**Kick-off: standing female android for reception desks and fairs**

Integrators ask us for a life-size female android that greets visitors, talks with them and points the way. Each integrator fits the figure to one customer's site, runs it from its own floor cabinet, and services it there with hand tools. We plan for 60 a year.

- Adult build, at most 1.9 m tall with hair and stand. It stays on its spot and needn't walk.
- Floor space 650 × 650 mm, mass at most 70 kg, nothing fixed to the floor.
- It stays standing when someone pushes with 75 N at shoulder height, even during a bow.
- Face, neck and hands pass for human in conversation. She speaks, blinks, keeps eye contact and points with one finger.
- Bow 15°. Turn the chest 30° and the head 50° each way. Raise an arm forward 110°, fold the elbow 100°, and wave at 100°/s.
- Each hand carries 0.3 kg. A fingertip survives a 50 N sideways tug.
- Visitors come within reach: at most 140 N on a trapped hand (ISO/TS 15066). At a stop or a power cut a raised arm sinks at 30°/s or less, and the trunk holds.
- The cabinet gives 24 V and 25 A and contains the stop circuit. Its M20 power plug and 8-contact M12 data plug arrive over the floor from behind.
- She hears, speaks, and sees at least 60 × 45°.
- Duty is eight hours a day, indoors.
- Works cost: 20,000 euros or less.

We build show machines in small series. Our largest printing chamber is 300 mm long, and the tooling money covers a few simple moulds, not one for every cover.

---

**What the visitors ask of the structure**

Three cases set the sizes. The first is a push of 75 N at the shoulder during a bow. The second is both arms held straight forward with 0.3 kg in each hand. The third is a hand caught in a closing gap. I estimate 2.2 kg for a shoulder with upper arm, 0.9 kg for elbow, forearm and hand, and 11 kg for everything above the waist. All are to be weighed.

A straight arm then asks 9.81 × (2.2 × 0.10 + 0.9 × 0.38 + 0.3 × 0.55) = 7.1 N m at the shoulder. Bowed 20° with both arms out, the waist holds 2 × 7.1 + 11 × 9.81 × 0.25 × sin 20° ≈ 23.4 N m, taken as 24.

**A statue below the hips, a machine above**

She needn't walk. Driven legs would add about a dozen strong axes and a balance problem, which the cost aim can't carry. So the legs are a posed steel frame, and the 43 drives go where visitors look: 3 in the waist, 3 in the neck, 12 in the arms, 10 in the fingers and 15 in the face.

Each leg is a 35 × 6 mm S235 tube, sawn to its lean and welded to laser-cut flanges. If one leg takes the whole push, the left tube sees about 60 MPa at its 18 mm cable port, against 235.

**A plate that can be pushed**

The stand is a 584 mm disc of 12 mm steel, weighing 25 kg. With 60 kg in all, it holds 60 × 9.81 × 0.28 − 24 = 141 N m, or 103 N at a shoulder 1.37 m up. A 500 mm disc gives only about 74 N, and the left foot's flange would overhang it. At 20 mm thick the plate alone weighs 41 kg, and the total passes 70.

**Bowing on two rods**

Two gear modules of the shoulder's size could tilt the waist, but they are rated at 7.8 N m against 24. Instead a universal joint carries the chest, and two bought push rods of 600 N tilt it. Their levers are about 44 and 47 mm, so together they give 55 N m, against 24 in a bow and about 43 while a visitor pushes. Moving together they pitch the chest; moving against each other they roll it. Their 2 mm lead screws lock themselves, so bow and lean hold when power goes. Yokes and cross are milled aluminium, and the platform is laser-cut.

**Nine joints from two modules**

A bus servo rated at 1.5 N m can't hold a 7.1 N m arm. Waist yaw, shoulder pitch and shoulder roll share a module with a size 14 strain wave set at 100:1, rated 7.8 N m, peak 20. The shoulder's margin is thin: under a tenth, on estimated masses. It isn't shown to hold until the arm is weighed; past 7.8 N m the arm must get lighter or the gear larger.

Arm twist and elbow need at most 0.9 × 9.81 × 0.135 + 0.3 × 9.81 × 0.305 = 2.1 N m. They use a size 11 set rated at 5, peak 8. Building two designs nine times keeps the bought content mainly to gears, motors and bearings. Housings are turned aluminium. A crossed roller bearing takes the bending in each; at the waist that is up to 43 N m, to be checked against the maker's rating. Bent S355 brackets of 4 mm link the modules.

**Neck, forearm and wrist**

Neck pitch needs 1.1 × 9.81 × 0.10 × sin 45° = 0.8 N m when she bows with her head down, so a servo rated at 1.5 suffices. Three serve the neck and one each forearm twist, which needs under 0.5. At neck yaw and forearm twist a separate roller bearing carries the bending.

The wrist servo is rated at 0.4 N m, peak 1. A loaded hand held level asks about 0.45 with the skin's resistance. That suits gestures, not long holds.

**Fingers that fit in a palm**

Motors in the forearm would pull threads across the wrist, and every wrist move would curl the fingers. Five 12 × 10 mm gear motors fit side by side in the palm at 11 mm pitch. Each winds a thread for one knuckle, and a crossed steel link makes the middle joint follow. The knuckle gets 0.09 N m; the skin should ask about 0.05.

The bones are sintered nylon on 3 mm pins. A 50 N tug on the longest finger puts 50 × 89 N mm on an 11.6 × 8 mm tongue with thread grooves, about 38 MPa against 48.

**A face moved from behind**

Face, neck and gloves are very soft moulded silicone. Each glove is one piece from cuff to fingertips. Nine levers end in pads that sit in cups inside the face. A face servo gives 0.06 N m, or 1.2 N at the end of a 52 mm lever, and I expect the skin to ask 0.9. Eyeballs and lids are printed in resin; skull, jaw and levers are sintered.

**Armour for sixty a year**

A mould for every cover is out of reach. Nearly all the armour is sintered PA12, mostly 2.5 to 3 mm thick; the silver pieces are painted. The thigh fronts are built leaning to fit the 300 mm chamber. The shins are about 420 mm long, and a cross-seam would show there. They are moulded in ABS with 1.2° of draft, and they are the only armour that gets tools.

**Cables, supply and stopping**

Supply and data enter the left calf and rise inside the leg. They cross the waist in one free loop between two clips, so that bow, lean and turn share the slack. A power board in the chest feeds six fused branches. Their peaks add up to 42.5 A even without the small face servos, so the controller shares out the 25 A through the drivers' limits. At a stop a relay puts the motors on a 1 ohm resistor, which brakes a falling arm without a brake in each joint.

Loudspeakers, microphone and camera sit behind a honeycomb in the chest.

**Order of building and service**

1. Build the leg frame on the bench and screw it to the plate from above.
2. Test the modules, then fit waist, chest, neck, arms and head.
3. Plug in the remaining cables and close the armour of legs, pelvis and chest last.

The back shells open to the power board, a lid under the glove bares the hand board, and each twist module slides out of its tube. The face is bonded to jaw and levers, so changing it means cutting those bonds. Its crown folds forward for the skull's screws. Screws and lids need only hand tools; bonding a new face on site is still to be tried.

**Check against the brief**

- Height: met, 1,713 mm. Floor space: met, 584 mm at the plate; the hands hang outside it.
- Mass: met on a 60 kg budget against 70 (plate 25, above the waist 11, legs and pelvis 24), to be weighed.
- Push of 75 N: met by calculation, 103 N at 60 kg and still 87 N at 52 kg.
- Human look and speech: to be tested. The jaw meets the face skin at about 9.5 of its 10°, so its range must end sooner, and the glove's folding and the silicone bonds need trials. Blinking, eye contact and pointing: lids, eyes and each finger have their own drives; to be tested.
- Bow 20°, chest 35°, head 60°, arm 130°, elbow 115°: met. Clearance is only about 1 mm at the waist's and elbow's tightest poses. A hanging arm must be kept about 10° out by the controller, or its shell meets the back.
- Wave: met by the arm's twist at 120°/s. The elbow drops to 30°/s past 80°.
- Payload 0.3 kg: met for gestures; long level holds to be tested. With the palm up or down they fail, at 0.45 N m against a rated 0.4. For these the controller turns the palm inward, so that the wrist's fork carries the weight and not its servo. The fingers must then grip the load with the 0.04 N m that the skin leaves each knuckle, to be tested; a tray on a flat palm stays a short gesture.
- Fingertip tug: not yet shown. The 38 MPa leaves out the notch at the tongue's root, which must be worked out before release, as must the bones' forks and pins; the wrist's fork and the drives from there to the shoulder are to be tested.
- Trapped hand: not yet met everywhere. A current limit holds the closing elbow to 3 N m, or 68 N at 44 mm. A hand is thicker than a finger and is caught before 80°, where the module's full 8 N m would make 182 N, so the limit covers the whole fold; the elbow needs only 2.1 N m. With the upper arm raised, the forearm's weight and load add up to that 2.1 to the squeeze, which makes 116 N; the first blow of a fast fold is still to be measured. The rib band has no limit yet: the rods' 55 N m make about 650 N at its front edge, 85 mm from the waist's axis. They need a force limit, to be worked out with the chest's weight. Under the arm, 20 N m exceeds 140 N closer than 143 mm to the shoulder, so inward roll needs its own limit. The arm's weight adds to that squeeze, so the limit's size is still to be worked out, from the closest spot where a hand fits.
- Arm sinking: about 22°/s estimated, to be tested. Trunk: not yet met. Bow and lean hold, because the rods lock; the chest's turn is only braked and may creep in a bow, to be tested. A resistor can't hold a load at rest, so the yaw module needs a brake that closes without power, which takes room in the chest. Its torque and its place on the rotor are still to be worked out.
- 24 V, 25 A: met only with shared current. Plugs: met.
- Hearing and speech: met, with a microphone and two loudspeakers. View: one 10.2 × 7.5 mm cell clears 60 × 45° to the corners if the lens's aperture lies within 6 mm of the front; to be tested.
- Eight-hour duty: to be tested, above all the waist loop's flex life.
- Cost: not costed; the parts list must be priced for 60 a year before release. Fixed legs, two shared modules, bought servos and mostly untooled armour serve it.

**Arms and a waist that still squeeze, a chest that may still turn**

The model that follows doesn't yet have the limits on inward roll and on the push rods, or the yaw brake. All three hold up her release.

design.py (build123d, millimetres) builds the pieces and their assembly, and ends with product, the parts list, where each made piece names the folder of its shop programs. Part 1 of 6:

FILE: design.py
"""Standing female android: posed legs on a steel plate; a driven waist, neck, face, arms and hands under armour and silicone."""

import math
from bisect import bisect
from collections import defaultdict, namedtuple
from contextlib import contextmanager
from dataclasses import dataclass
from functools import cache

from build123d import *


# ---------------------------------------------------------------- skeleton and pose
LEFT, RIGHT = 1, -1  # her own sides; handed pieces are drawn for the left and mirrored
SIDES = {LEFT: "left", RIGHT: "right"}
WAIST_X, WAIST_Y, WAIST_Z = -42, -10, 1120  # centre of the waist's universal joint
PELVIS_TILT, CHEST_TURN, HEAD_TURN = 10, 17, -15
KNEE = {LEFT: (107, 22, 568), RIGHT: (-158, -22, 582)}
ANKLE = {LEFT: (196, 55, 151), RIGHT: (-189, -22, 151)}
THIGH_SPLAY = {LEFT: -0.3, RIGHT: 1.7}  # of the thigh shell, outward from the leg post
BLADE_LEAN = {LEFT: 2.5, RIGHT: 15}  # each hip blade leans in toward the waist
TOE_TURN = {LEFT: 10, RIGHT: 8}
SHOULDER_X, SHOULDER_Z = 150, 1388
UPPER_ARM, FOREARM, PALM = 245, 245, 80
NECK_PITCH_Z, NECK_ROLL_Z = 1474, 1500
ArmPose = namedtuple("ArmPose", "pitch roll twist elbow turn wrist")
POSE = {LEFT: ArmPose(-4, 16, 20, 39, -25, 30), RIGHT: ArmPose(0, 20, -14, 7, 14, 11)}
CURL = {LEFT: {"thumb": 8, "index": 4, "middle": 14, "ring": 9, "little": 4},
        RIGHT: {"thumb": 16, "index": 2, "middle": 11, "ring": 9, "little": 14}}  # of each resting finger's knuckle

# ---------------------------------------------------------------- armour
# Rows of a smooth body: z, x from, x to, y from, y to, fullness (2 is an ellipse). The front is -y, the outer side +x.
# An outline is a list of corners; a third number rounds that corner.
WALL, THIN_WALL, SEAM = 3, 2.5, 1
FAR = 400  # past any piece
BOSS_D, BOSS_SEAT = 11, 3  # screw bosses inside the shells

# Legs: z runs up the leg from the knee; the boot's z is above the plate.
BOOT = [(0, -39, 39, -108, 50, 2.3), (14, -40, 40, -105, 50, 2.3), (30, -37, 37, -84, 47, 2.3), (48, -33, 33, -57, 42, 2.2),
        (72, -30, 30, -39, 36, 2.2), (105, -27, 27, -29, 30, 2.2), (140, -25, 25, -26, 26, 2.1), (168, -23, 23, -24, 24, 2)]
TOE_POINT = 1.7  # fullness of the boot's front
ANKLE_NOTCH = (14, 92)  # in both sides of the boot's top: width, and twice its depth
INSTEP = [(9, 0), (15, 42, 60), (4, 118, 3)]  # left half of the ridge up the boot
SHIN = [(-434, -35, 36, -36, 36, 2.3, 2.3), (-400, -30, 31, -32, 31, 2.2, 2.2), (-355, -26, 28, -28, 27, 2.2, 2), (-295, -25, 32, -29, 31, 2.3, 1.85),
        (-225, -30, 45, -34, 42, 2.4, 1.75), (-160, -35, 53, -38, 50, 2.4, 1.8), (-95, -38, 48, -42, 47, 2.5, 2.1), (-40, -42, 44, -45, 42, 2.6, 2.6),
        (-4, -44, 45, -46, 42, 2.8, 2.8)]  # the last number is the fullness of the front
SHIN_SEAM_Y, THIGH_SEAM_Y, BOOT_SEAM_Y = 8, 6, 0
SHIN_TOP = [(-70, -9), (-38, -8), (SHIN_SEAM_Y, -35), (17, -27), (24, -44), (70, -56)]  # seen from the side
SHIN_HEM = [(70, -410), (SHIN_SEAM_Y, -431), (-18, -424, 20), (-34, -408), (-70, -407)]
SHIN_SHIELD = [(-143, -12, 18, -45, -3, 2.2), (-135, -16, 22, -50, 0, 2.4), (-70, -21, 25, -55, 0, 2.6), (-2, -25, 27, -59, 0, 2.8)]  # a round prow under the knee
SHIN_KEEL = [(-262, -3, 11, -30, -14, 2), (-225, -7, 16, -39, -12, 2), (-180, -11, 19, -44, -8, 2.1), (-120, -14, 20, -48, -4, 2.2)]  # runs on from it into the shin
# Each flank is hollowed to a facet beside the prow, from which a bevel rises to the calf: z, x of the middle, then the facet's front, the valley and the bevel's end.
SHIN_FLANK = [(-222, 5, (4, -62), (13, -34), (62, -18)), (-120, 4, (7, -62), (25, -21), (62, -3)), (0, 1, (12, -62), (40, 6), (62, 17))]
RIM_W, RELIEF = 5, 1.5  # rims and ridges stand proud by RELIEF
SHIN_FACET = [(-44, 0), (-59, -46), (-80, -46), (-80, 0)]
# The powder bed is 300 long: the thigh's seam turns forward above the knee, and thigh front and pelvis plate are sintered leaning
KNEE_SEAM_Z, THIGH_LEAN, GIRDLE_LEAN = 46, 16, 35
DRAFT = 1.2  # each half of a shin is moulded in one length, and is widest at the seam
THIGH = [(5, -45, 45, -48, 48, 2.6), (55, -43, 43, -48, 47, 2.5), (110, -48, 50, -54, 52, 2.3), (160, -57, 59, -63, 60, 2.3),
         (205, -66, 69, -71, 67, 2.3), (255, -73, 77, -77, 73, 2.3), (305, -74, 78, -78, 75, 2.3), (372, -70, 72, -74, 73, 2.3)]
THIGH_TOP = [(-95, -10), (95, -10), (95, 300), (72, 302), (32, 328, 90), (-4, 364), (-24, 312, 120), (-52, 270, 30), (-95, 256)]
THIGH_BACK_TOP = [(-95, -10), (95, -10), (95, 300), (66, 300), (30, 272, 40), (-95, 256)]
THIGH_ARCH = [(-41, -5), (-38, 40, 30), (0, 72, 36), (38, 40, 30), (41, -5)]
THIGH_PANEL = [(-48, 330), (-50, 275), (-61, 240, 50), (-44, 170, 200), (-18, 112, 12), (8.5, 156), (8.5, 330)]  # inner panel, seen from the side
THIGH_RIDGE = [(-34, 320), (-30, 220, 200), (-14, 92, 6), (20, 92), (20, 320)]  # runs on from the hip blade down the outer side
PANEL_GAP = 3
BLADE_HINGE, BLADE_BACK = (76, 0, 304), 52
BLADE = [(-6, 1, -14, 14), (70, 10, -18, 20), (145, 10, -20, 22), (226, 1, -15, 15)]  # z, outer x, and y of the creases where the front and rear facets turn in
BLADE_FRONT = [(30, 2), (-3, 2), (-35, 93), (-15, 145, 200), (-8, 212), (-4, 219), (30, 219)]
BLADE_FACET, BLADE_CREASE_R = 60, 22
# Rows of the hip housing, whose section is eight-sided: z, x from, x to, y from, y to, and the cut across each corner.
HIP = [(240, -56, 50, -60, 56, 30), (290, -58, 50, -60, 60, 30), (326, -50, 44, -44, 54, 24), (338, -48, 42, -41, 52, 22), (354, -62, 42, -48, 52, 20),
       (392, -62, 28, -42, 44, 16), (408, -44, 10, -28, 30, 12)]
HIP_STRUT, HIP_POCKET = [(-27, 391), (-6, 292), (3, 292), (-18, 391)], [(-9, 386), (-3, 360), (17, 360), (9, 386)]  # on its front
KNEE_KNUCKLE = [(1, -14, 14, -24, 16, 2.2), (7, -20, 20, -33, 24, 2.3), (17, -22.5, 22.5, -39, 28, 2.4), (45, -22.5, 22.5, -39, 27, 2.4), (72, -22, 22, -37, 24, 2.4)]
KNEE_NECK = [(-46, (13, -29), (20.5, -17), (20.5, 20)), (-16, (15, -36), (21, -24), (21, 24)), (10, (12, -26), (20.5, -14), (20.5, 18))]
KNEE_W, KNEE_CAP_D, KNEE_CAP_Z, KNEE_FLUTES, FLUTE = 46, 14, 16, (-15, -6, 6, 15), (1.6, 0.8)  # x of the flutes; their width and depth
KNEE_CHEEK, KNEE_STUD, KNEE_DIMPLE = (6, -2, 52), (4, -31, 20), (20, -9, 4)  # y, z, diameter
SOCKET_D, SOCKET_PAD, DATA_SOCKET_D, DATA_PAD = 20, (39, 42), 12, (32.5, 35.5)  # supply and data sockets in the left calf

# Pelvis: z from the waist joint. A faceted body's level: z, then its corners from the front round to the back.
ABDOMEN = [(-162, (24, -72), (46, -52), (56, -24), (54, 24), (26, 52)), (-118, (31, -87), (62, -62), (76, -24), (72, 28), (34, 62)),
           (-64, (36, -86), (66, -66), (84, -24), (79, 28), (36, 60)), (-38, (34, -82), (68, -68), (83, -24), (78, 28), (36, 57)),
           (8, (26, -62), (68, -58), (82, -24), (78, 28), (36, 56))]
ABDOMEN_EDGE = [(100, -157), (100, 3), (80, 4), (77, -12), (64, -31), (48, -40), (32, -40), (29, -10), (22, 5)]  # left half; the push rods show in its notches
# Outside FLANK_X each flank's top falls toward the front, where platform and rib band come down when she bows and leans at once
FLANK_X, FLANK_DIP = 50, [(-4, 4), (-21, -2), (-36, -17), (-80, -32), (-80, 10), (-4, 10)]
LUMBAR_EDGE = [(100, -157), (100, 3), (72, 4), (48, -10), (38, -10), (30, 5)]
# Overlapping plates, each a left half and how far it stands proud: the belly plate, the chevron over it, and on each flank a lame below and a plate above.
BELLY_PLATE = [(24, -150), (33, -118), (50, -87), (39, -65)], 3
CHEVRON = [(38, -61), (68, -46), (100, -20), (100, 1), (78, -18), (48, -38), (33, -38)], 7
FLANK_LAMES = [([(54, -85), (100, -52), (100, -25), (70, -49), (43, -63)], 3.5), ([(74, -15), (96, 2), (96, 7), (74, 7)], 3)]
ABDOMEN_VENTS = [(-12, z, 18, 4) for z in (-7, -51)]  # y, z, width, height
ABDOMEN_BADGE = [(-21, -31), (21, -31), (16, -11, 4), (-16, -11, 4)]
GIRDLE = [(-152, (32, -94), (70, -70), (92, -42), (96, 0)), (-140, (32, -96), (70, -71), (93, -42), (97, 0)),
          (-115, (33, -98), (71, -74), (95, -44), (99, 0)), (-54, (34, -100), (73, -77), (99, -46), (102, 0))]
GIRDLE_FRONT = [(33, -115), (72, -59, 4), (110, -66), (110, -98), (76, -120), (40, -141)]  # left half
CODPIECE = [(-238, (17, -52), (22, -44), (22, -20)), (-222, (21, -66), (27, -56), (27, -20)), (-172, (27, -86), (34, -74), (34, -20)),
            (-141, (32, -96), (40, -88), (40, -20))]
DISC_D, DISC_T, DISC_EAR, DISC_AT, DISC_SPLAY = 46, 8, 6.5, (58, -76, -164), 18
DISC_MARK = (8, 4, 1)  # radial slot: where it starts, width, depth
BUTTOCK = [(0, -58, 58, -80, 78, 2.8), (24, -56, 56, -76, 71, 2.6), (46, -46, 46, -62, 52, 2.3), (58, -28, 28, -41, 26, 2.1), (63, -7, 7, -17, 1, 2)]  # z points back
BUTTOCK_AT = {LEFT: (66, 42, -166), RIGHT: (-54, 42, -166)}
SACRUM_D, SACRUM_Z = 44, -62

# Chest: z above the floor.
RIB_BAND = [(1120, (43, -85), (70, -64), (88, -15), (84, 30), (48, 64)), (1186, (44, -62), (71, -58), (96, -15), (90, 32), (52, 68))]
RIB_FRONT = [(44, 1157), (69, 1183), (110, 1183), (110, 1156), (84, 1150), (46, 1122), (39, 1134)]  # left half
RIB_VENTS = [(-32, 1175, 20, 5), (-3, 1172, 12, 3)]  # y, z, width, height
# Rows of the chest: z, y of the breastbone, then x and y of the front crease, the breast and the flank, and y of the spine.
TORSO = [(1174, -101, 42, -98, 72, -70, 88, -12, 60), (1205, -115, 44, -112, 83, -80, 102, -16, 67), (1235, -126, 46, -123, 95, -93, 116, -26, 75),
         (1270, -131, 52, -127, 105, -98, 125, -38, 81), (1305, -126, 58, -122, 106, -95, 126, -38, 83), (1335, -105, 70, -100, 104, -77, 118, -26, 82),
         (1357, -81, 77, -73, 96, -58, 106, -16, 79), (1384, -65, 70, -60, 92, -49, 102, -10, 71), (1410, -55, 66, -52, 89, -45, 99, -8, 61)]
NECKLINE = [(27, 1383, 20), (36, 1388), (52, 1403, 8), (91, 1403, 6), (98, 1375), (104, 1354), (135, 1335), (135, 1240), (90, 1243)]  # left half
FLANK_SEAM = [(-FAR, 1420), (-42, 1420), (-39, 1330), (-34, 1290, 60), (-48, 1246, 20), (-70, 1236), (-FAR, 1236)]  # seen from the side
# The swell under each collar bone is blended into the breast: its height along z, and the share of that along x.
SWELL_RISE, SWELL_CURVE = [(1100, 0), (1330, 0), (1350, 3.5), (1368, 13), (1386, 12), (1412, 4)], (66, 70)  # its foot is lowest at this x, and curves up with this radius
SWELL_SPREAD = [(0, 0), (12, 0), (26, 0.45), (42, 0.92), (60, 1), (86, 0.7), (110, 0), (140, 0)]
# The breast's middle panel is dished between two creases that run down to the grille: z, x of the crease, and the depth of the bevel beside it.
CREASE, CREASE_W = [(1228, 50, 3), (1300, 57, 4), (1325, 68, 4.5), (1344, 77, 3), (1360, 80, 0), (1412, 76, 0)], 4
CHIN = [(1174, (43, -101), (70, -70), (86, -20)), (1244, (46, -128.5), (98, -98), (116, -40))]  # the plate under the grille: a flat middle facet between two cheeks
BEAD_W, BEAD_H = 3, 1  # the bead round the grille and along each shoulder cap's edge
GRILLE_EYE = [(48, 1306, 200), (72, 1296, 40), (92, 1264, 25), (89, 1246), (56, 1234, 90)]  # left half
CHIN_PLATE = [(96, 1242), (78, 1212, 60), (46, 1178, 25)]  # left half of the plate under the grille
ARM_HOLE = [(-46, 1420), (-46, 1334, 20), (48, 1334, 30), (48, 1420)]
BACK_SIDE = [(-60, 1404), (FAR, 1404), (FAR, 1196), (24, 1196), (8, 1212), (-20, 1196), (-58, 1194, 10), (-66, 1234)]
FLANK_PLATE, FLANK_SCREWS = [(-55, 1199, 3), (-24, 1200, 3), (-6, 1218, 4), (-59, 1227, 3)], [(-48, 1212), (-22, 1212)]  # seen from the side
BACK_BADGE = [(0, 1385), (-12, 1340), (-42, 1285, 20), (-22, 1238, 20), (22, 1238, 20), (42, 1285, 20), (12, 1340)]
BACK_VENT_Z, BACK_VENT_D = 1286, 44
GRILLE_Y, GRILLE_R, GRILLE_T = -118, 190, 2.5
CELL_W, CELL_H, CELL_WEB = 12, 7, 1.8  # pitches of the honeycomb
# A collar plate is a low wedge that arches over the shoulder. Its sections: x, then y and z of the front slope's foot and top, the ridge and the rear foot.
COLLAR = [(36, (-63, 1414), (-50, 1418), (20, 1422), (62, 1414)), (78, (-59, 1416), (-38, 1435), (26, 1435), (60, 1416)), (109, (-54, 1416), (-36, 1433), (24, 1433), (54, 1416))]
COLLAR_HEM, COLLAR_T, RECESS_DEPTH = 1412, 5, 3.2
COLLAR_PLAN = [(42, -70), (108, -70), (108, 70), (44, 70), (56, 44), (74, 0, 50), (54, -42)]
COLLAR_RECESS = [(55, -57.5, 0.5), (103, -51.5, 1.5), (103, -41, 1.5), (79, -42.5, 3)]  # in the front slope, seen from above

# Arms: z from the shoulder, the elbow and the wrist in turn.
SHOULDER_CAP = [(-66, 43, 45, 20), (-16, 52, 53, 26), (2, 53, 53, 26), (28, 34, 51, 22), (50, 20, 36, 17), (70, 5, 18, 10)]  # z, outer x, half depth, half depth of the outer facet
CAP_FRONT = [(2, 72), (-2, 64, 3), (-9, 24, 6), (33, -12, 8), (34, -64), (70, -64), (70, 72)]
CAP_HINGE, CAP_REST, CAP_LIFT = (4, 0, 56), 18, {LEFT: -0.96, RIGHT: 1.04}  # the cap is drawn on an arm that is rolled out by CAP_REST
CAP_RUNNER, CAP_RIB, CAP_PIN_D, CAP_PIN_L, STAY_HALF, STAY_FOOT = (40.2, 0, -60), (5, 0, 65.5), 3, 40, 10, 3
# The cap's torsion spring: wire, the coil's radius and pitch, legs, where its first leg heads, the angle wound, and its preload in degrees
SPRING_WIRE, SPRING_R, SPRING_PITCH, SPRING_LEG, SPRING_HEADING, SPRING_WOUND, SPRING_PRELOAD = 1, 4, 1.2, 9, 20, 6 * 360 + 125, 50
STAY = [(-34, 12), (-36, 40, 4), (-27, 46), (-20, 59, 5), (-9, 58, 5), (-9, 38, 8), (5, 31, 2), (5, 12)]
ARM_SHELL = [(-212, -33, 33, -34, 34, 2.4), (-150, -34, 34, -36, 36, 2.4), (-96, -35, 35, -38, 39, 2.5), (-62, -35, 37, -42, 45, 3),
             (-34, -35, 40, -47, 49, 4.2), (16, -35, 40, -49, 49, 4.8)]
ARM_SEAM_Z, ARM_END_Z = -96, -205
ARM_TONGUE = [(-50, -100), (50, -100), (50, -22), (31, -16), (16, -2, 6), (-6, -6, 8), (-14, -44, 15), (-29, -54, 8), (-31, -74), (-50, -74)]
ARM_ARCH_W, ARM_ARCH_Z, ARM_ARCH_RIM, TRIM_T = 34, -168, 7, 1.5
CUFF = [(-97, -33, 33, -33, 35, 2.1), (-72, -34, 34, -34, 37, 2.2), (-45, -35, 35, -35, 39, 2.4), (-22, -36, 36, -35, 40, 2.5)]
CUFF_SIDE = [(-50, -110), (50, -110), (50, -24), (22, -24), (6, -30), (-8, -30), (-14, -24), (-50, -24)]
CUFF_SCOOP = [(-16.5, -15), (-17, -30, 30), (-18.8, -39, 20), (-18.3, -53, 7), (-42, -64), (-60, -64), (-60, -15)]  # the shield's top is dished, for the upper arm when the elbow is shut
CUFF_INLET = (18, -26, -47), (10, -25, -61)  # the elbow's cable passes the shield along this line
CUFF_RING_Z, CUFF_SEAM_Y, CUFF_EAR, CUFF_EAR_L = -74, 8, (37, -55), 7
CUFF_PORT = (15, 20, -69)  # the hand's cable leaves the back of the cuff here
CUFF_SHIELD = [(13, -71, 6), (28, -38)]  # left half

# ---------------------------------------------------------------- skin and hair
SKIN, FINGER_SKIN, FACE_SKIN, SKIN_PLAY = 2.2, 1.5, 2, 0.3  # the last is left for adhesive
FOREARM_ROWS = [(-245, -17, 17, -24, 24, 2.5), (-232, -17, 17, -24, 24, 2.5), (-205, -18, 18, -24, 24, 2.4), (-165, -24, 24, -28, 28, 2.1),
                (-125, -30, 30, -31, 31, 2), (-101, -31, 31, -31, 31, 2)]
HAND_ROWS = [(-98, -3.5, -0.5, -28, 28, 3), (-95, -6, 2.5, -32, 32, 3.4), (-89, -9, 7, -36, 36, 3.8), (-80, -11, 10.5, -38.5, 38.5, 4), (-65, -13, 13, -40, 39, 3),
             (-45, -19, 13, -43, 37, 2.8), (-25, -19, 14, -35, 32, 2.7), (-10, -18, 16, -27, 26, 2.5)]
GLOVE_ROWS = HAND_ROWS + [(z + FOREARM, *rest) for z, *rest in FOREARM_ROWS]
THUMB_BALL = [(-9, -8, 7, -7.5, 7.5, 2), (0, -10.5, 10.5, -10, 11, 2), (12, -12, 14, -10, 14, 2), (25, -9, 15, -6, 16, 2), (38, 0, 12, 6, 16, 2)]  # z from the thumb's root
# Swells of the glove: the angle round the arm and its spread, then z and the share by which it stands out there.
GLOVE_SWELLS = {"ball of the thumb": (222, 36, [(-76, 0), (-64, 0.12), (-50, 0.33), (-38, 0.39), (-24, 0.38), (-10, 0.16), (6, 0)]),
                "heel": (140, 35, [(-66, 0), (-45, 0.08), (-24, 0.14), (-4, 0)]), "wrist bone": (35, 30, [(-8, 0), (6, 0.12), (22, 0)])}
WRIST_FREE = (-19, 11)  # the skin bends between the palm frame and the former
FOREARM_LIP, FOREARM_PORT_Z, FOREARM_PORT_D = 1.5, -172, 7
FINGER_PITCH, KNUCKLE_R, KNUCKLE_TOP, FINGER_BOW = 18.4, 9, 5.5, 0.17
# A finger's first bone is forked at both ends. Half depth and half width of the palm's and the fingertip's tongue in them, and their play
PALM_TONGUE, TIP_TONGUE, TONGUE_PLAY, TONGUE_ROOT = (5.8, 4), (5.3, 3.5), 0.25, 2.5
JOINT_SHARE, JOINT_R = 0.45, 8.3  # the middle joint's share of the length, and its radius
FINGER_LENGTH = {"long": 81, "mid": 76, "short": 58, "thumb": 54}
FINGERS = {"thumb": "thumb", "index": "mid", "middle": "long", "ring": "mid", "little": "short"}
# Rows of a finger: share of the length, half depth, half width.
FINGER_RADII = [(0, KNUCKLE_R, KNUCKLE_R), (0.25, 8.2, 8.2), (JOINT_SHARE, JOINT_R, JOINT_R), (0.62, 6.6, 6.8), (0.74, 6.5, 6.9), (0.86, 5.5, 6.1), (0.95, 4.1, 4.7), (1, 1.2, 1.5)]
FINGER_ROOT = [(0, 11.6, 8.9), (10, 11.2, 8.6), (24, 7, 6)]  # z, half depth, half width: each knuckle runs out into the back of the hand
THUMB_ROOT, THUMB_FLESH = [(0, 11.6, 11.2), (12, 12.2, 10.6), (26, 4, 3)], 1  # the thumb's skin is so much thicker
NAIL = [(-2.5, 0.2, 1.4, -0.8, 0.8, 2), (-0.5, 0, 2.6, -2.9, 2.9, 2), (4, 0.5, 4.9, -4.3, 4.3, 2), (9, 1.5, 5.7, -4.3, 4.3, 2), (14, 2.5, 5, -2.5, 2.5, 2)]  # z from the fingertip
THUMB_AT, THUMB_SPLAY, THUMB_TURN = (-12, -38, -50), 18, 25
# Rows of the head: z, half width, y of the face, y of the back, fullness of the face.
HEAD_ROWS = [(1475, 9, -80, -58, 2), (1479, 21, -87, -28, 1.9), (1487, 35, -90, 12, 1.8), (1500, 49, -89, 42, 1.9), (1515, 58, -90, 54, 2.1),
             (1535, 65, -89, 66, 2.4), (1560, 69, -87, 77, 2.7), (1586, 69, -84, 84, 2.7), (1610, 70, -88, 88, 2.6), (1640, 67, -83, 85, 2.4),
             (1670, 54, -64, 70, 2.2), (1690, 33, -36, 46, 2), (1699, 10, -8, 16, 2)]
# Swells of the face: x, z, half width, reach below, reach above, height.
FEATURES = {"bridge": (0, 1562, 8.5, 12, 22, 8.5), "nose tip": (0, 1546, 9, 6.5, 11, 15), "nostril": (12, 1542, 4.5, 3.5, 6, 7),
            "muzzle": (0, 1519, 23, 15, 18, 5.5), "philtrum": (0, 1528, 3, 5, 5, -1), "mouth corner": (23, 1514, 5, 5, 5, -2),
            "chin crease": (0, 1499, 13, 4, 3, -1), "chin": (0, 1487, 16, 8, 8, 5), "cheek": (38, 1553, 19, 32, 19, 8),
            "socket": (24, 1588, 14, 9, 10, -1.5), "brow": (30, 1605, 22, 5, 9, 3), "upper lid": (31, 1594, 13, 2.5, 2.5, 1.3), "lower lid": (32, 1578, 12, 2.5, 2.5, 1)}
# Rows of each lip's left half: x, its lower and upper edge from the mouth's line, and how far it stands proud of the face.
UPPER_LIP = [(0, 0.4, 8.6, 4.2), (5, 0.8, 10, 4.2), (12, 0.4, 7.4, 3.2), (18, -0.4, 3.8, 1.6), (22.5, -0.8, 1, -0.6)]
LOWER_LIP = [(0, -11, -1.4, 5), (6, -10.8, -1.3, 5), (13, -8.4, -0.9, 3.6), (18, -5, -0.8, 1.8), (22, -2.6, -1.1, -0.6)]
EYE_X, EYE_Y, EYE_Z, EYE_R = 31, -68, 1586, 13
EYE_SLIT = [(-13.5, -2), (-6, 5.5, 9), (6, 6, 12), (14.5, 0.5), (7, -5, 12), (-5, -5, 14)]
MOUTH_Z, MOUTH_SLIT, NOSTRIL = 1514, [(-19, -0.4), (0, 1.8, 60), (19, -0.4), (0, -2.2, 60)], (6.5, -102, 1536.5, 3)  # a nostril's centre and radius
THROAT_R, THROAT_SKIRT = 36.6, [(-40, 1456), (4, 1479), (4, 1510), (-40, 1510)]  # tucked inside the neck's skin, so that no slit opens as the head moves
NECK_ROWS = [(1374, -88, 88, -63, 60, 3), (1398, -87, 87, -53, 54, 3.2), (1411, -84, 84, -49, 50, 3), (1424, -60, 60, -43, 45, 2.4),
             (1440, -45, 45, -40, 42, 2.1), (1458, -40, 40, -40, 40, 2.2), (1476, -40, 40, -41, 40, 2.3), (1490, -39, 39, -39, 39, 2.6)]
COLLAR_BONE = (40, 1408, 0.15, 32, 6, 3)  # x and z of its middle, slope, half length, half width, height
WIG_ROWS = [(1426, -92, 92, -72, 84, 2.4), (1450, -100, 100, -78, 93, 2.4), (1495, -100, 100, -84, 98, 2.3), (1560, -94, 94, -94, 101, 2.25),
            (1600, -89, 89, -99, 100, 2.25), (1640, -80, 80, -94, 95, 2.2), (1675, -62, 62, -75, 79, 2.1), (1700, -37, 37, -45, 52, 2),
            (1710, -20, 20, -24, 32, 2), (1713, -5, 5, -3, 10, 2)]
WIG_HEM = [(-120, 1429), (-70, 1431, 60), (-32, 1443, 150), (130, 1443), (130, 1400), (-120, 1400)]  # cut level, and a little longer in front
WIG_WINDOW, FRINGE_Z, FRINGE_LOCKS, WIG_LOCKS, LOCK_DEPTH = 46, 1594, 13, 36, 0.012

# ---------------------------------------------------------------- fasteners
PITCH = {2: 0.4, 2.5: 0.45, 3: 0.5, 4: 0.7, 5: 0.8, 6: 1, 8: 1.25}  # ISO metric coarse
CORE = {2: 1.6, 2.5: 2.05, 3: 2.5, 4: 3.3, 5: 4.2, 6: 5, 8: 6.8}
CLEAR = {2: 2.4, 2.5: 2.9, 3: 3.4, 4: 4.5, 5: 5.5, 6: 6.6, 8: 9}  # ISO 273, medium
CAP_HEAD = {2: 3.8, 2.5: 4.5, 3: 5.5, 4: 7, 5: 8.5, 6: 10, 8: 13}  # ISO 4762
SUNK_HEAD = 2.24  # ISO 10642, times the thread
PAN_HEAD = {2.2: (4.2, 1.8), 2.9: (5.5, 2.4), 4.2: (8, 3.5)}  # tapping screws: across, high
PILOT = {2.2: 1.7, 2.9: 2.3, 4.2: 3.3}
LEAD_IN, GLUE_PLAY, BEARING_GRIP = 0.3, 0.05, 0.005  # a ball bearing's seats are k5 and N6

# ---------------------------------------------------------------- stand and waist
BASE_D, BASE_T, BASE_FLAT = 584, 12, 270
POST_D, POST_WALL, POST_PORT = 35, 6, 18  # leg posts and their cable ports
POST_PORT_Z, DATA_PORT_Z = -250, -290  # in the left calf
FLANGE_T, HIP_FLANGE = 8, 60
FOOT_FLANGE, FOOT_SCREWS = [(24, -66, 12), (24, 42, 22)], [(-12, -54), (12, -54), (0, -34), (0, 33)]
HIP_SCREW, HIP_PORT = 22, 20
BRIDGE_Z, BRIDGE_T, BRIDGE_FRONT, BRIDGE_BACK = -163, 10, -46, 40  # z is its top face
TIES = {"thigh": (95, 222), "shin": (-75, -205), "boot": (-512,), "spine": (-93, -125)}  # screws through shells and post
TIE_BOSS, TIE_SEAT, COAT_PLAY = 15, 2.5, 0.26  # powder and paint fill the play
TIE_SLEEVE = (4.4, 5)  # a smooth tube round each screw that the cables pass
HIP_CABLE_Z = BRIDGE_Z + 18
SPINE_D = 40
YOKE_SCREW, YOKE_DOWEL, DOWEL_D, DOWEL_L = 9.5, 16, 4, 12
YOKE_W, YOKE_DEEP, YOKE_EAR, YOKE_BASE, YOKE_RISE, YOKE_R = 50, 22, 8.8, 8.5, 37, 2
CROSS_W, CROSS_T, CROSS_BORE, TRUNNION_D, BUSH_D, BUSH_L = 30, 18, 12, 8, 10, 10
ROD_FOOT, ROD_HEAD, STUD_RISE = (25, -32), (54, -48), 16  # ball centres of the push rods
HEAD_STUD_RISE, BALL_D, ROD_D, ROD_CASE_D, ROD_CASE_L = 30, 10, 8, 36, 100
ROD_CLOSED, ROD_STROKE, RAM_L = 120, 65, 104  # the corners of the waist's range ask 122 to 182 between the balls
PLATFORM_Z, PLATFORM_T = WAIST_Z + YOKE_RISE, 8
PLATFORM = [(30, -46), (50, -55, 4), (62, -54, 6), (76, -22, 6), (76, 14, 6), (64, 24, 6)]  # left half; the loom swings behind its rear edge
# The cables cross the waist as one loom in a braided sleeve, held by a clip on the pelvis bridge and one on the chest's back plate.
# Between the clips it hangs free, in a service loop behind the spine and up her right flank that takes roll, pitch and yaw together
LOOM_D, LOOM_LAY = 13, {"supply": (2.5, 0), "data": (-4, 0), LEFT: (-1.8, -4.4), RIGHT: (-1.8, 4.4)}  # each cable's place in it; left and right are the push rods' leads
WAIST_LOOP = [("cross", (-10, 31, -148)), ("cross", (-37, 25, -129)), ("cross", (-51, 16, -94)), ("cross", (-49, 18, -58)), ("ribs", (-38, 28, -24)), ("ribs", (-25, 40, 9))]  # in the pelvis
BRIDGE_CLIP_AT, BRIDGE_CLIP_TURN, CHEST_CLIP_RISE = (38, 20), -110, 14  # the last is above the chest's floor
# Rubber-lined P-clip, DIN 3016: its band, its lining, and the legs with their screw hole
CLIP_W, CLIP_T, CLIP_BEND, CLIP_GAP = 12, 0.8, 1.5, 0.2
LINER_W, LINER_T, LINER_LIP, LINER_RUN, LINER_ARC = 14.4, 1.5, 0.8, 6.2, 290
CLIP_SCREW, CLIP_HOLE, CLIP_END = 14, 5.3, 20
CLIP_AXIS = LOOM_D / 2 + LINER_T + CLIP_T  # above the face that carries it

# ---------------------------------------------------------------- chest frame
PLATE_T, BEND_R, BEND_K, TAIL_R = 4, 5, 0.43, 6  # brackets of chest and arms
FRAME_Y, FRAME_T = 31, 6  # inner faces of the front and back plates
FLOOR_Z = PLATFORM_Z + PLATFORM_T + 1 + PLATE_T  # top of the chest's floor
FLOOR_R, FOOT_HALF, DECK_Z, DECK_HALF = 44.5, 24, 1405, 27
FLOOR_NOTCH = [(20, -53), (0, -33, 10), (-20, -53)]  # in the floor's rear edge, for the waist's loom
BRACKET_REACH = 39  # shoulder bracket: from each outer face to the other leg's axis
FRAME_X = SHOULDER_X - BRACKET_REACH - PLATE_T - 1
FRAME = [(FOOT_HALF, FLOOR_Z), (FOOT_HALF, 1180, 10), (48, 1202, 20), (82, 1258, 30), (86, 1338, 10), (FRAME_X, 1360), (FRAME_X, DECK_Z)]  # left half
# An arm's two cables cross the shoulder's pitch on its axis, between bracket and roll module, so they only bend there and nothing is drawn in or out.
# A guide on the chest and the cap's stay hold them at both ends of that span. Sizes from the shoulder's centre:
WAY_D, WAY_BEND, GUIDE_AT, GUIDE_PITCH, GUIDE_FOOT, STAY_WAY_X, STAY_WAYS = 4, 10.5, (-32.5, -44.2, 2), 9.4, 8, -31.3, (11, 16)
FRAME_WINDOWS = [(0, 1222, 48, 56), (0, 1366, 96, 40)]  # x, z, width, height
BREAST_POSTS, CHIN_POSTS, GRILLE_POSTS, BAFFLE_POSTS = [(62, 1332), (72, 1350)], [(38, 1208)], [(60, 1246)], [(16, 1320)]  # x, z, to both sides
BACK_POSTS = [(72, 1372), (72, 1268)]
SPEAKER_X, SPEAKER_Y, SPEAKER_Z, SPEAKER_D, SPEAKER_H = 52, -92, 1281, 50, 16
POWER_BOARD, POWER_HOLES, POWER_Z, SPACER = (96, 64), (86, 54), 1298, 5
CAMERA_Z, CAMERA_D, MICROPHONE_Z, MICROPHONE_D = 1291, 12, 1263, 9.7
CAMERA_W, CAMERA_T, LENS_L, LENS_WEB = 20, 4, 16, 1.2
CAMERA_Y = GRILLE_Y + LENS_WEB + 0.2 + LENS_L
BOARD_T = 1.6
TWIN_CORES, SERVO_CORES, PHASE_CORES = ("red", "black"), ("red", "black", "orange"), ("red", "yellow", "black")
USB_CORES = ("red", "white", "green", "black")  # 5 V, the twisted pair D- and D+, ground
# Where each cable's plug stands on its board.
POWER_PLUGS = {"supply": (-8, -24), "control": (-28, -25), "data": (28, -25), "waist": (11, -25), "voice": (41, -8),
               "left arm": (-32, 25), "left shoulder": (-16, 25), "head": (0, 25), "right shoulder": (16, 25), "right arm": (32, 25)}
HAND_PLUGS = {"bus": (0, 12), "wrist": (0, 4), "fingers": (0, -11.5)}
HEAD_PLUGS, SERVO_PLUG_PITCH, SERVO_PLUG_ROWS = {"bus": (-27, 0), "jaw": (29, 0)}, 6.6, (16, 10.5)

# ---------------------------------------------------------------- arms
ARM_TUBE_D, ARM_TUBE_WALL, TUBE_TOP, PLUG_L = 55, 2, -46, 10
TUBE_SEAT, TUBE_SEAT_L = 51.5, PLUG_L + 1  # both ends of the tube are bored
LINK_DROP, LINK_PCD = 40, 26
ELBOW_REACH, CUFF_DROP = 34, 45
TWIST_Z = -UPPER_ARM + ELBOW_REACH + PLATE_T + 1  # mounting face of the twist module
CHEEK_X, CHEEK_Y, CHEEK_T, CHEEK_H = 20, 11, 6, 40  # plates beside the forearm servo
TURN_PLATE_D, TURN_PLATE_T, RETAINER_T, HORN_WASHER_D, HORN_WASHER_T = 58, 12, 2, 24, 1
TURN_PORT = 24  # the cable passes the turn plate at this radius
RETAINER_NOTCH = (16.6, 20)  # bares the servo's screws
SPINDLE_D, SPINDLE_L, SPINDLE_PCD = 38, 28, 30
FINGER_MOTOR_PITCH, FINGER_MOTOR_Z, BOBBIN_D, BOBBIN_FLANGE, PIN_D, PIN_L, PALM_PORT_Y = 11, -55, 5, 8.2, 2, 70, 19.6
THREAD_D, THREAD_X, THREAD_Y, THREAD_Z, GUIDE_Z, GROOVE_W = 0.5, 5, 2.4, FINGER_MOTOR_Z - 5.5, 10.5, 1  # GUIDE_Z from the knuckle
BOBBIN_RATIO = 2 * THREAD_X / (BOBBIN_D + THREAD_D)  # both strands lie on one radius about the knuckle, so the loop keeps its length
FINGER_PIN_D, JOINT_PIN_L, THUMB_PIN_L = 3, 12, 14
# A crossed link ties each fingertip to the palm, so that the middle joint bends as far as the knuckle. Its pins, from those two joints
LINK_HEAD, LINK_FOOT, LINK_PIN, LINK_T, LINK_W, LINK_EYE, LINK_SLOT, LINK_SET = (2.4, 0, -2.9), (-3.3, 0, -1.9), (1.5, 6), 1, 2.2, 3.8, 1.4, 0.6
LINK_EVEN, LINK_PORT = 8, (0, 19)  # both joints stand alike at this angle; between these the link's pin passes a slot in the first bone
FERRULE, ANCHOR_POCKET, ANCHOR_Y, ANCHOR_Z, ANCHOR_SEAT = (0.6, 3, 2), (3.4, 9.5), 3.6, -8, 2  # bore, outside, length; width, length
THREAD_SPRING = (0.4, 3, 6, 7.5, 5.2)  # wire, outside, active coils, free and fitted length: it keeps 5 N on the thread
MOTOR_PIN_AT, MOTOR_PIN_L, PIN_GRIP, FORK_PLAY = (7.05, -30, FINGER_MOTOR_Z + 5), 55, 0.05, 0.3
SEAT_GRIP, PIN_PLAY, PALM_EDGE, PIN_SEAT_L = 0.03, 0.25, 38, 11  # the hand's pins are pressed into seats that are reamed after sintering
GUIDE_PINS = [(s * THREAD_X, -35.5, THREAD_Z - (PIN_D + THREAD_D) / 2) for s in SIDES]
THUMB_GUIDE, THUMB_LEAD = (-2, -30, -36), 8  # the thumb's threads turn here, and again so far above its pin
HATCH_Y, HATCH_TOP, HATCH_PORT_D, HATCH_SCREWS = 9, -119, 15, [(21, -131), (11.5, -209)]  # the forearm's lid; its port passes a plug; x and z


@dataclass(frozen=True)
class Module:
    """A joint module. Its mounting face is z = 0."""
    name: str
    od: float
    screws: int  # in the mounting face, and in the hub
    mount_pcd: float
    hub_d: float
    hub_pcd: float
    ring: tuple  # crossed roller bearing: bore, outside, rollers' circle
    spline: tuple  # circular spline: outside, width, bolt circle, screw
    cup: tuple  # flexspline: pitch circle, depth, boss, bore, bolt circle, screw
    wave: tuple  # wave generator: hub, its height, bore
    pin: tuple  # the two spring pins through the flexspline's boss: diameter, length
    motor: tuple  # stator's outside, bore and length; rotor's outside and bore
    rated: float  # of the gear
    peak: float  # the motor's torque through the gear, at 80 %

    seat = property(lambda m: CUP_Z - m.cup[1])
    web = property(lambda m: m.seat - m.spline[1])
    dog = property(lambda m: m.web - m.wave[1] + 1.6)
    journal = property(lambda m: m.web - m.wave[1] - 1.5)
    room = property(lambda m: m.journal - ROTOR_BEARING[2])
    stack = property(lambda m: m.room - 0.5 - (m.motor[2] - STACK) / 2)
    back = property(lambda m: m.room - m.motor[2] - 2)
    tail = property(lambda m: m.back - 1 + WAVE_WASHER[2])
    board = property(lambda m: m.back - SHIELD_T - CARRIER_H)
    end = property(lambda m: m.back - SHIELD_T - COVER_H)


RING_W, WASHER_T, HUB_Z, HUB_PILOT = 8, 1.5, PLATE_T + 1, 10
CUP_Z = -RING_W - WASHER_T
NIP = 0.1  # each ring of a crossed roller bearing stands so far out of its seat, so that the screws clamp it
ENCODER_ROD_TOP, ROD_SCREW_Z, ROD_BUSH, WAVE_WASHER = HUB_Z - 0.5, 2.7, (3.5, 3), (10, 11.8, 0.6, 0.9)  # the washer: bore, outside, fitted and free height
ROTOR_BEARING, STACK, SHIELD_T, CARRIER_H, COVER_H = (8, 12, 3.5), 8, 2, 5.5, 13  # MR128
DRIVER_D, DRIVER_PCD, ENCODER_ROD_D, RATIO = 38, 32, 2, 100
MAGNET, LEAD_PORT, HALL_PORT, PORT_RISE, PORT_ANGLE, PORT_PCD = (6, 2.5), 11.5, (-13, -1.5), 4.1, 30, 30
LEAD_HOLE, SLEEVE_HOLE, GROMMET_HOLE, COVER_T = 4.5, 5, 6, 1.5
NOTCH_W, NOTCH_Z, GLAND_RISE, GLAND_MOUTH, GLAND_BORE = 10, 2, 4.8, (7.6, 3), 3.7  # the small cover's notches, and the funnel in their glands
HOOD_D, HOOD_H, HOOD_TOP, HOOD_PCD = 49, 24, 4, 42  # the tall cover of the module in the arm tube, and the circle of its two ports
LARGE = Module("Large", 58, 6, 50, 36, 30, (25, 41, 32.7), (50, 6, 44, 3), (35.56, 18.5, 23, 11, 17, 3), (14.6, 4, 6), (3, 10), (50, 35, 16, 33.8, 26), 7.8, 20)
SMALL = Module("Small", 48, 4, 42, 30, 24, (20, 36, 27.7), (40, 5, 35, 2.5), (27.94, 17.2, 17.5, 7, 12.5, 2), (12.5, 3.6, 5), (2, 8), (40, 25.5, 15.2, 24.7, 17), 5, 8)

# Bus servos: the axis is z, the case's long end lies at -x, and a horn stands on both faces
Servo = namedtuple("Servo", "name long wide high nose horn pcd screw rated peak")
BUS_SERVO, MINI_SERVO, HORN_T = Servo("Bus servo", 40, 20, 34, 10, 20, 14, 2.5, 1.5, 3.9), Servo("Mini servo", 34, 20, 23, 9.5, 15, 10, 2, 0.4, 1), 3
FORK_T = 2.5
FORK_Y = MINI_SERVO.high / 2 + HORN_T + FORK_T / 2
MICRO_CASE, MICRO_NOSE, MICRO_UP, MICRO_DOWN = (22.8, 12.2), 6.1, 6.8, 15.9  # 13 g micro servo
MICRO_EARS, MICRO_PITCH, MICRO_SPLINE, MICRO_TOP = 32.3, 27.8, 4.8, 13.8

# ---------------------------------------------------------------- neck and head mechanism
GIMBAL_W, GIMBAL_WALL, GIMBAL_END = 45, 2, 11  # each servo goes in with 1 to spare, which a washer on its idler then takes up
GIMBAL_NOTCH = (24, 22, 6)  # in the rear wall, for the pitch servo's plug and the bend of its cable: width, height, corner
HEAD_BASE_Z, HEAD_BASE_T = NECK_ROLL_Z + BUS_SERVO.long - BUS_SERVO.nose, 6
HEAD_PLATE_X, HEAD_PLATE_T = 22, 3

SKULL_WALL, SKULL_SEAM_Y, HOOD = 2, 24, [(3, 1400), (3, 1520, 10), (48, 1545, 20), (48, 1800), (FAR, 1800), (FAR, 1400)]
LID_GAP, LID_R = 0.5, 14.5
HEAD_PLATE = [(-60, 1517.5, 3), (-60, 1536), (-52, 1550), (-52, 1566), (-46.5, 1572), (-46.5, 1610), (-55, 1618), (-55, 1630), (-63, 1634), (-63, 1650, 3), (-44, 1663, 5),
              (40, 1663, 8), (40, 1545, 8), (16, 1526), (-18, 1526), (-20, 1517.5, 3)]
FACE_SKULL_SCREWS, REAR_SKULL_SCREWS, SKULL_HEM = [(-22, 1657), (10, 1657)], [(33, 1650), (33, 1610)], 1528
HEAD_BOARD, HEAD_BOARD_HOLES, HEAD_BOARD_AT = (66, 40), (57, 31), (18, 1610)
SLIM_CASE, SLIM_SPLINE = ((-4, 4), (-4, 19.5), (-9.5, 7)), 4  # 8 g slim servo
LIP_LEVER_L, LIP_HUB, PAD_R, PAD_T, PAD_SOCKET, CRANK_R, CRANK_X = 13, (7.4, 11), 3.5, 3.6, 1.4, 10, 7
# Silicone adhesive cures through a hole in each pad into a rivet between the walls of its cup: 2 x 7 mm2 at 1 MPa hold 14 N, and the skin asks 0.9
KEY_D = 3
HORN_HUB, HORN_ARM, LINK_SLEEVE = 7, (4.6, 1.5), (2.25, 3, 2.4)  # the micro servo's own horn; the sleeves that the links turn on
LEVERS = {"Skin lever": (38, 13), "Middle lever": (38, 22), "Corner lever": (52, -2)}  # length, and the pad's height above the servo's ears
# Levers under the skin: the plate, whether the output points outward, z of the servo and of the pad, degrees each way, the lever.
SKIN_LEVERS = {"left brow": (LEFT, True, 1626, 1611, 7, "Skin lever"), "right brow": (RIGHT, True, 1626, 1611, 7, "Skin lever"),
               "frown": (LEFT, False, 1642, 1622, 6, "Middle lever"), "upper lip": (LEFT, False, 1526, 1527, 5, "Middle lever"),
               "left cheek": (LEFT, True, 1558, 1553, 6, "Skin lever"), "right cheek": (RIGHT, True, 1558, 1553, 6, "Skin lever"),
               "left mouth corner": (LEFT, True, 1543, 1518, 7, "Corner lever"), "right mouth corner": (RIGHT, True, 1543, 1518, 7, "Corner lever")}
# Rockers on the eyes' pin, each worked through a parallel link: the plate, z of the servo, x of the lugs, the crank's angle up from the front, range.
ROCKERS = {"eye pitch": (LEFT, 1590, 12, 115, (-20, 20)), "lower lids": (RIGHT, 1580, 9.5, -80, (-15, 5)), "upper lids": (RIGHT, 1606, 7, 85, (-5, 35))}
ROCKER_SERVO_Y, LUG_T, EYE_POST_X, EYE_PIN_L = -28, 2.2, (14.5, 17.5), 10
LID_SPAN = {"upper lids": (20, 85), "lower lids": (-75, -22)}
EYE_POST = [(-2.8, -2.5, 2), (3, -2.5), (3, 3), (6, 6.5), (16, 9.5), (20, 8), (20.5, -3), (25, -3), (25, 3), (22, 12.5), (14, 13), (3, 9), (-2.8, 3)]
CRADLE_FRONT, CRADLE_BACK = [(14.2, 6), (20, 13), (27, 14)], [(27, 18), (18, 17), (12, 10)]
SKULL_WINDOWS = [(0, 1586, 98, 34), (38, 1612, 20, 26), (0, 1622, 20, 22), (38, 1550, 18, 28), (0, 1527, 10, 17)]  # x to both sides, z, width, height
JAW_BEARING, STANDOFF_L = (3, 10, 4), 25  # 623
EYE_BAR_Y, EYE_FOOT_Z, IRIS_H = 25, 7, 1.5  # each foot of the eye bridge has a screw so far above and below its bar
JAW_Y, JAW_Z, JAW_T, JAW_BOW_Z, LIP_SERVO_Y = 4, 1560, 3, 1495, -70
JAW_BOW = [(18, -76, 25), (38, -54, 40), (44, -32)]  # left half
JAW_FLOOR, CHIN_BACK, LIP_NOTCH = 2.5, -58, (8, 1484)  # the chin cup ends at this y; half width and z of the notch that leaves the lower lip free
CHIN_KEYS = [((6, y, 1485), (0, 0, -1)) for y in (-64, -74)] + [((15, -63, 1490), (1, 0, 0)), ((13, -70, 1490), (0, -1, 0))]  # rivet holes in its left half


# ================================================================ outlines and sculpted bodies
def corners(points):
    """For each corner of an outline: where it starts, the middle of its arc (None if sharp), and where it ends."""
    for before, here, after in zip(points[-1:] + points[:-1], points, points[1:] + points[:1]):
        tip = Vector(*here[:2])
        if len(here) < 3:
            yield tip, None, tip
            continue
        a, b = Vector(*before[:2]) - tip, Vector(*after[:2]) - tip
        half = math.radians(a.get_angle(b)) / 2
        leg = min(here[2] / math.tan(half), 0.48 * a.length, 0.48 * b.length)
        a, b = a.normalized(), b.normalized()
        yield tip + a * leg, tip + (a + b).normalized() * leg * (1 - math.sin(half)) / math.cos(half), tip + b * leg


def outline(points):
    turns, edges = list(corners(points)), []
    for (start, middle, end), following in zip(turns, turns[1:] + turns[:1]):
        if middle is not None:
            edges.append(Edge.make_three_point_arc(start, middle, end))
        edges.append(Edge.make_line(end, following[0]))
    return Wire(edges)


def slab(plane, points, start=-FAR, end=FAR):
    """An outline on a plane, extruded along its normal. On Plane.XZ the normal points to the front."""
    return Solid.extrude(plane.offset(start) * Face(outline(points)), plane.z_dir * (end - start))


def block(x, y, z):
    """A box between two values on each axis."""
    low, high = zip(*map(sorted, (x, y, z)))
    return Solid.make_box(*(b - a for a, b in zip(low, high)), Plane(low))


def rod(at, along, d, length, start=0):
    along = Vector(along).normalized()
    return Solid.make_cylinder(d / 2, length - start, Plane(Vector(at) + along * start, z_dir=along))


def flipped(points):
    return [(-p[0], *p[1:]) for p in reversed(points)]


def whole(half):
    return [*half, *flipped(half)]


def mitres(ring):
    """At each point of a closed ring, the inward step that moves both of its edges in by one."""
    pairs = list(zip(ring, ring[1:] + ring[:1]))
    sense = math.copysign(1, sum(a.X * b.Y - a.Y * b.X for a, b in pairs))
    normals = [Vector(a.Y - b.Y, b.X - a.X).normalized() * sense for a, b in pairs]
    return [(a + b) / (1 + a.dot(b)) for a, b in zip(normals[-1:] + normals[:-1], normals)]


def grown(points, by):
    steps = mitres([Vector(*p[:2]) for p in points])
    return [(p[0] - step.X * by, p[1] - step.Y * by, *p[2:]) for p, step in zip(points, steps)]


def row_at(rows, z):
    """The row at z, on curves that pass through the given rows and never overshoot them."""
    def rate(i, c):
        i = min(max(i, 0), len(rows) - 2)
        return (rows[i + 1][c] - rows[i][c]) / (rows[i + 1][0] - rows[i][0])

    def slope(i, c):
        p, q = rate(i - 1, c), rate(i, c)
        return 2 * p * q / (p + q) if p * q > 0 else 0

    k = min(max(bisect([r[0] for r in rows], z) - 1, 0), len(rows) - 2)
    h = rows[k + 1][0] - rows[k][0]
    t = (z - rows[k][0]) / h
    return [z, *((1 + 2 * t) * (1 - t) ** 2 * rows[k][c] + t * (1 - t) ** 2 * h * slope(k, c) + t * t * (3 - 2 * t) * rows[k + 1][c]
                 + t * t * (t - 1) * h * slope(k + 1, c) for c in range(1, len(rows[0])))]


def levels(rows, count, span=None):
    """Heights at even steps along a body's outline, so that they crowd where it closes."""
    low, high = span or (rows[0][0], rows[-1][0])
    fine = [row_at(rows, low + (high - low) * k / 300) for k in range(301)]
    run = [0]
    for a, b in zip(fine, fine[1:]):
        run.append(run[-1] + math.hypot(b[0] - a[0], 0.7 * max(abs(v - u) for u, v in zip(a[1:5], b[1:5]))))
    table = [(s, r[0]) for s, r in zip(run, fine)]
    return [row_at(table, run[-1] * k / (count - 1))[1] for k in range(count)]


def on_oval(angle, fullness):
    c, s = math.cos(angle), math.sin(angle)
    r = (abs(c) ** fullness + abs(s) ** fullness) ** (-1 / fullness)
    return r * c, r * s


def oval(z, x0, x1, y0, y1, fullness, front=None, count=24):
    """Points round a section, starting behind."""
    angles = [math.pi / 2 + math.tau * (k + 1) / count for k in range(count)]
    spots = [on_oval(a, front if front and math.sin(a) < 0 else fullness) for a in angles]
    return [Vector((x0 + x1 + u * (x1 - x0)) / 2, (y0 + y1 + v * (y1 - y0)) / 2, z) for u, v in spots]


def inset(rings, wall, most=2.6):
    """Level rings moved in by a wall's thickness, and further where the surface slopes."""
    moved = []
    for k, ring in enumerate(rings):
        rises = [b - a for a, b in zip(rings[max(k - 1, 0)], rings[min(k + 1, len(rings) - 1)])]
        moved.append([p + step * wall * min(math.hypot(1, rise.dot(step.normalized()) / rise.Z), most) for p, step, rise in zip(ring, mitres(ring), rises)])
    return moved


def smooth(rings):
    return Solid.make_loft([Wire([Edge.make_spline(ring, periodic=True, parameters=list(range(len(ring) + 1)))]) for ring in rings])


def hull(rows, wall=0, span=None, section=oval, count=14):
    """A smooth body through rows; with a wall, the room inside it (or, negative, a body that stands proud of it)."""
    return smooth(inset([section(*row_at(rows, z)) for z in levels(rows, count, span)], wall))


def faceted(tiers, wall=0):
    """A body of facets, the same to left and right; with a wall, the room inside it."""
    rings = inset([[Vector(x, y, z) for x, y in whole(half)] for z, *half in tiers], wall, most=1.15)
    return Solid.make_loft([Wire.make_polygon(ring) for ring in rings], ruled=True)


def between(low, high):
    return block((-FAR, FAR), (-FAR, FAR), (low, high))


def half_space(y, back):
    """All that lies before or behind a seam."""
    return block((-FAR, FAR), (y + SEAM / 2, FAR) if back else (-FAR, y - SEAM / 2), (-2 * FAR, 5 * FAR))


def handed(shape, side):
    return shape if side == LEFT else shape.mirror(Plane.YZ)


def leaning(shell, angle):
    with BuildPart() as leant:
        add(shell, rotation=(angle, 0, 0))
    return leant.part


Skin = namedtuple("Skin", "body voids")  # the outer form, and what is hollowed and trimmed from it


def moulded(form):
    with BuildPart() as skin:
        add(form.body)
        for void in form.voids:
            add(void, mode=Mode.SUBTRACT)
    return skin.part


@cache
def torso(wall=0):
    """The chest: a flat breast panel between two creases, and one sweep round flanks and back."""
    rings = []
    for z in levels(TORSO, 18):
        _, bone, xc, yc, xb, yb, xf, yf, spine = row_at(TORSO, z)
        half = [(xc, yc), (xb, yb), (xf, yf), (0.96 * xf, 0.35 * spine), (0.68 * xf, 0.86 * spine)]
        rings.append([Vector(x, y, z) for x, y in [(0, bone), *half, (0, spine), *flipped(half)]])
    knots = [0, 0.8, 1.8, 2.9, 3.8, 5.2, 6.6, 7.5, 8.6, 9.6, 10.4]
    return Solid.make_loft([Wire([Edge.make_spline([r[-1], r[0], r[1]], parameters=[0, 1, 2]), Edge.make_spline(r[1:], parameters=knots)]) for r in inset(rings, wall)])


@cache
def breast(wall=0):
    """The front of the chest, with its swells and creases."""
    panel, flank, rings = 10, 12, []
    for z in levels(TORSO, 26, (CREASE[0][0], TORSO[-1][0])):
        (_, bone, xc, yc, xb, yb, xf, yf, spine), (_, crease, depth) = row_at(TORSO, z), row_at(CREASE, z)
        half = [(xc, yc), (xb, yb), (xf, yf), (0.96 * xf, 0.35 * spine)]
        curve = Edge.make_spline([Vector(p) for p in [*flipped(half), (0, bone), *half]])
        fine = [curve.position_at(0.5 + k / 120) for k in range(61)]
        front = [(p.X, p.Y, k) for k, p in enumerate(fine[:38])]
        run, start = [(k, p.X, p.Y) for k, p in enumerate(fine)], row_at(front, crease)[2]
        spots = [(x, row_at(front, x)[1] + depth * (k / panel) ** 2) for k in range(panel + 1) for x in [(crease - CREASE_W) * k / panel]]
        spots += [row_at(run, start + (56 - start) * k / flank)[1:] for k in range(flank + 1)]
        spots = [(x, y - row_at(SWELL_RISE, z - (x - SWELL_CURVE[0]) ** 2 / (2 * SWELL_CURVE[1]))[1] * row_at(SWELL_SPREAD, x)[1] * min(max(-y / 45, 0), 1)) for x, y in spots]
        rings.append([Vector(x, y, z) for x, y in flipped(spots[1:]) + spots])
    ends = [0, flank, flank + 1, flank + 1 + 2 * panel, flank + 2 + 2 * panel, 2 * (flank + panel + 1)]
    return Solid.make_loft([Wire([*(Edge.make_spline(r[a:b + 1], parameters=list(range(b - a + 1))) for a, b in zip(ends, ends[1:])), Edge.make_line(r[-1], r[0])])
                            for r in inset(rings, wall)])


def face_y(x, z):
    """Where the plain head's front lies, before its features are added."""
    _, half, front, back, fullness = row_at(HEAD_ROWS, z)
    return (front + back) / 2 - (back - front) / 2 * max(1 - abs(x / half) ** fullness, 0) ** (1 / fullness)


def featured(p, share):
    """A point of the face, moved forward by nose, lips, cheeks and the swell of the eyes."""
    rise = sum(height * math.exp(-((p.X - at) / wide) ** 2 - ((p.Z - z) / (below if p.Z < z else above)) ** 2)
               for x, z, wide, below, above, height in FEATURES.values() for at in {x, -x})
    y = p.Y - rise * share
    over_eye = EYE_Y - LID_R - 2 + ((abs(p.X) - EYE_X) ** 2 + (p.Z - EYE_Z) ** 2) / (2 * LID_R + 2)
    return Vector(p.X, y - math.log1p(math.exp(y - over_eye)) * share, p.Z)


@cache
def head(wall=0):
    """The head with its face; with a wall, the plain room inside it."""
    count, rings = (24, []) if wall else (76, [])
    low, high = HEAD_ROWS[0][0], HEAD_ROWS[-1][0]
    heights = levels(HEAD_ROWS, 22, (low + wall + 1, high - wall - 2.5)) if wall else levels(HEAD_ROWS, 110)
    for z in heights:
        _, half, front, back, fullness = row_at(HEAD_ROWS, z)
        turns = [math.tau * k / count - math.pi for k in range(count)]
        angles = [t - (0 if wall else 0.62) * math.sin(t) - math.pi / 2 for t in turns]  # points crowd on the face
        spots = [on_oval(a, fullness if math.sin(a) < 0 else 2.2) for a in angles]
        ring = [Vector(u * half, (front + back + v * (back - front)) / 2, z) for u, v in spots]
        rings.append(ring if wall else [featured(p, min(max(-2 * v, 0), 1)) for p, (_, v) in zip(ring, spots)])
    return smooth(inset(rings, wall))


# ================================================================ where the links stand
def aimed(origin, along):
    """A place whose z runs along a direction, with x kept as near to +x as it can be."""
    z = Vector(along).normalized()
    x = Vector(1, 0, 0) if abs(z.X) < 0.9 else Vector(0, 1, 0)
    return Location(Plane(origin, x - z * x.dot(z), z))


def point(place, *at):
    return (place * Pos(*at)).position


def way(place, *along):
    return point(place, *along) - place.position


def post_at(side, place, z):
    """Where a leg post's axis crosses the level z of a place, in that place's coordinates."""
    a, b = (point(place.inverse(), *p[side]) for p in (ANKLE, KNEE))
    return a + (b - a) * ((z - a.Z) / (b.Z - a.Z))


WORLD = Location()
PELVIS = Pos(WAIST_X, WAIST_Y, WAIST_Z) * Rot(0, PELVIS_TILT, 0)
RIBS = Pos(WAIST_X, WAIST_Y, 0)
CHEST = RIBS * Rot(0, 0, CHEST_TURN)
HEAD = CHEST * Rot(0, 0, HEAD_TURN)
BRIDGE_CLIP = PELVIS * Pos(*BRIDGE_CLIP_AT, BRIDGE_Z) * Rot(0, 0, BRIDGE_CLIP_TURN)
CHEST_CLIP = CHEST * Pos(0, FRAME_Y + FRAME_T, FLOOR_Z + CHEST_CLIP_RISE) * Rot(-90, 0, 0)
LEG = {s: aimed(KNEE[s], Vector(KNEE[s]) - Vector(ANKLE[s])) for s in SIDES}
UPPER_LEG = {s: LEG[s] * Rot(0, s * THIGH_SPLAY[s], 0) for s in SIDES}
FOOT = {s: Pos(post_at(s, WORLD, BASE_T + FLANGE_T)) * Pos(0, 0, -FLANGE_T) * Rot(0, 0, TOE_TURN[s]) for s in SIDES}
HIP_AT = {s: post_at(s, PELVIS, BRIDGE_Z - BRIDGE_T - FLANGE_T) for s in SIDES}
SHOULDER = {s: CHEST * Pos(s * SHOULDER_X, 0, SHOULDER_Z) * Rot(-POSE[s].pitch, 0, 0) for s in SIDES}
ARM = {s: SHOULDER[s] * Rot(0, -s * POSE[s].roll, 0) for s in SIDES}
CAP = {s: SHOULDER[s] * Rot(0, -s * CAP_REST, 0) * Pos(s * CAP_HINGE[0], 0, CAP_HINGE[2]) * Rot(0, -s * CAP_LIFT[s], 0) for s in SIDES}
ELBOW = {s: ARM[s] * Pos(0, 0, -UPPER_ARM) * Rot(0, 0, s * POSE[s].twist) for s in SIDES}
LOWER_ARM = {s: ELBOW[s] * Rot(-POSE[s].elbow, 0, 0) for s in SIDES}
WRIST = {s: LOWER_ARM[s] * Rot(0, 0, s * POSE[s].turn) for s in SIDES}
HAND = {s: WRIST[s] * Pos(0, 0, -FOREARM) * Rot(0, -s * POSE[s].wrist, 0) for s in SIDES}


def knuckle(finger, side=LEFT):
    """A finger's root in its hand: it hangs along -z and curls about y toward -x."""
    if finger == "thumb":
        x, y, z = THUMB_AT
        root = Pos(side * x, y, z) * Rot(-THUMB_SPLAY, 0, 0) * Rot(0, 0, -side * THUMB_TURN)
    else:
        root = Pos(0, (list(FINGERS).index(finger) - 2.5) * FINGER_PITCH, -PALM)
    return root * Rot(0, 0, 90 - 90 * side)
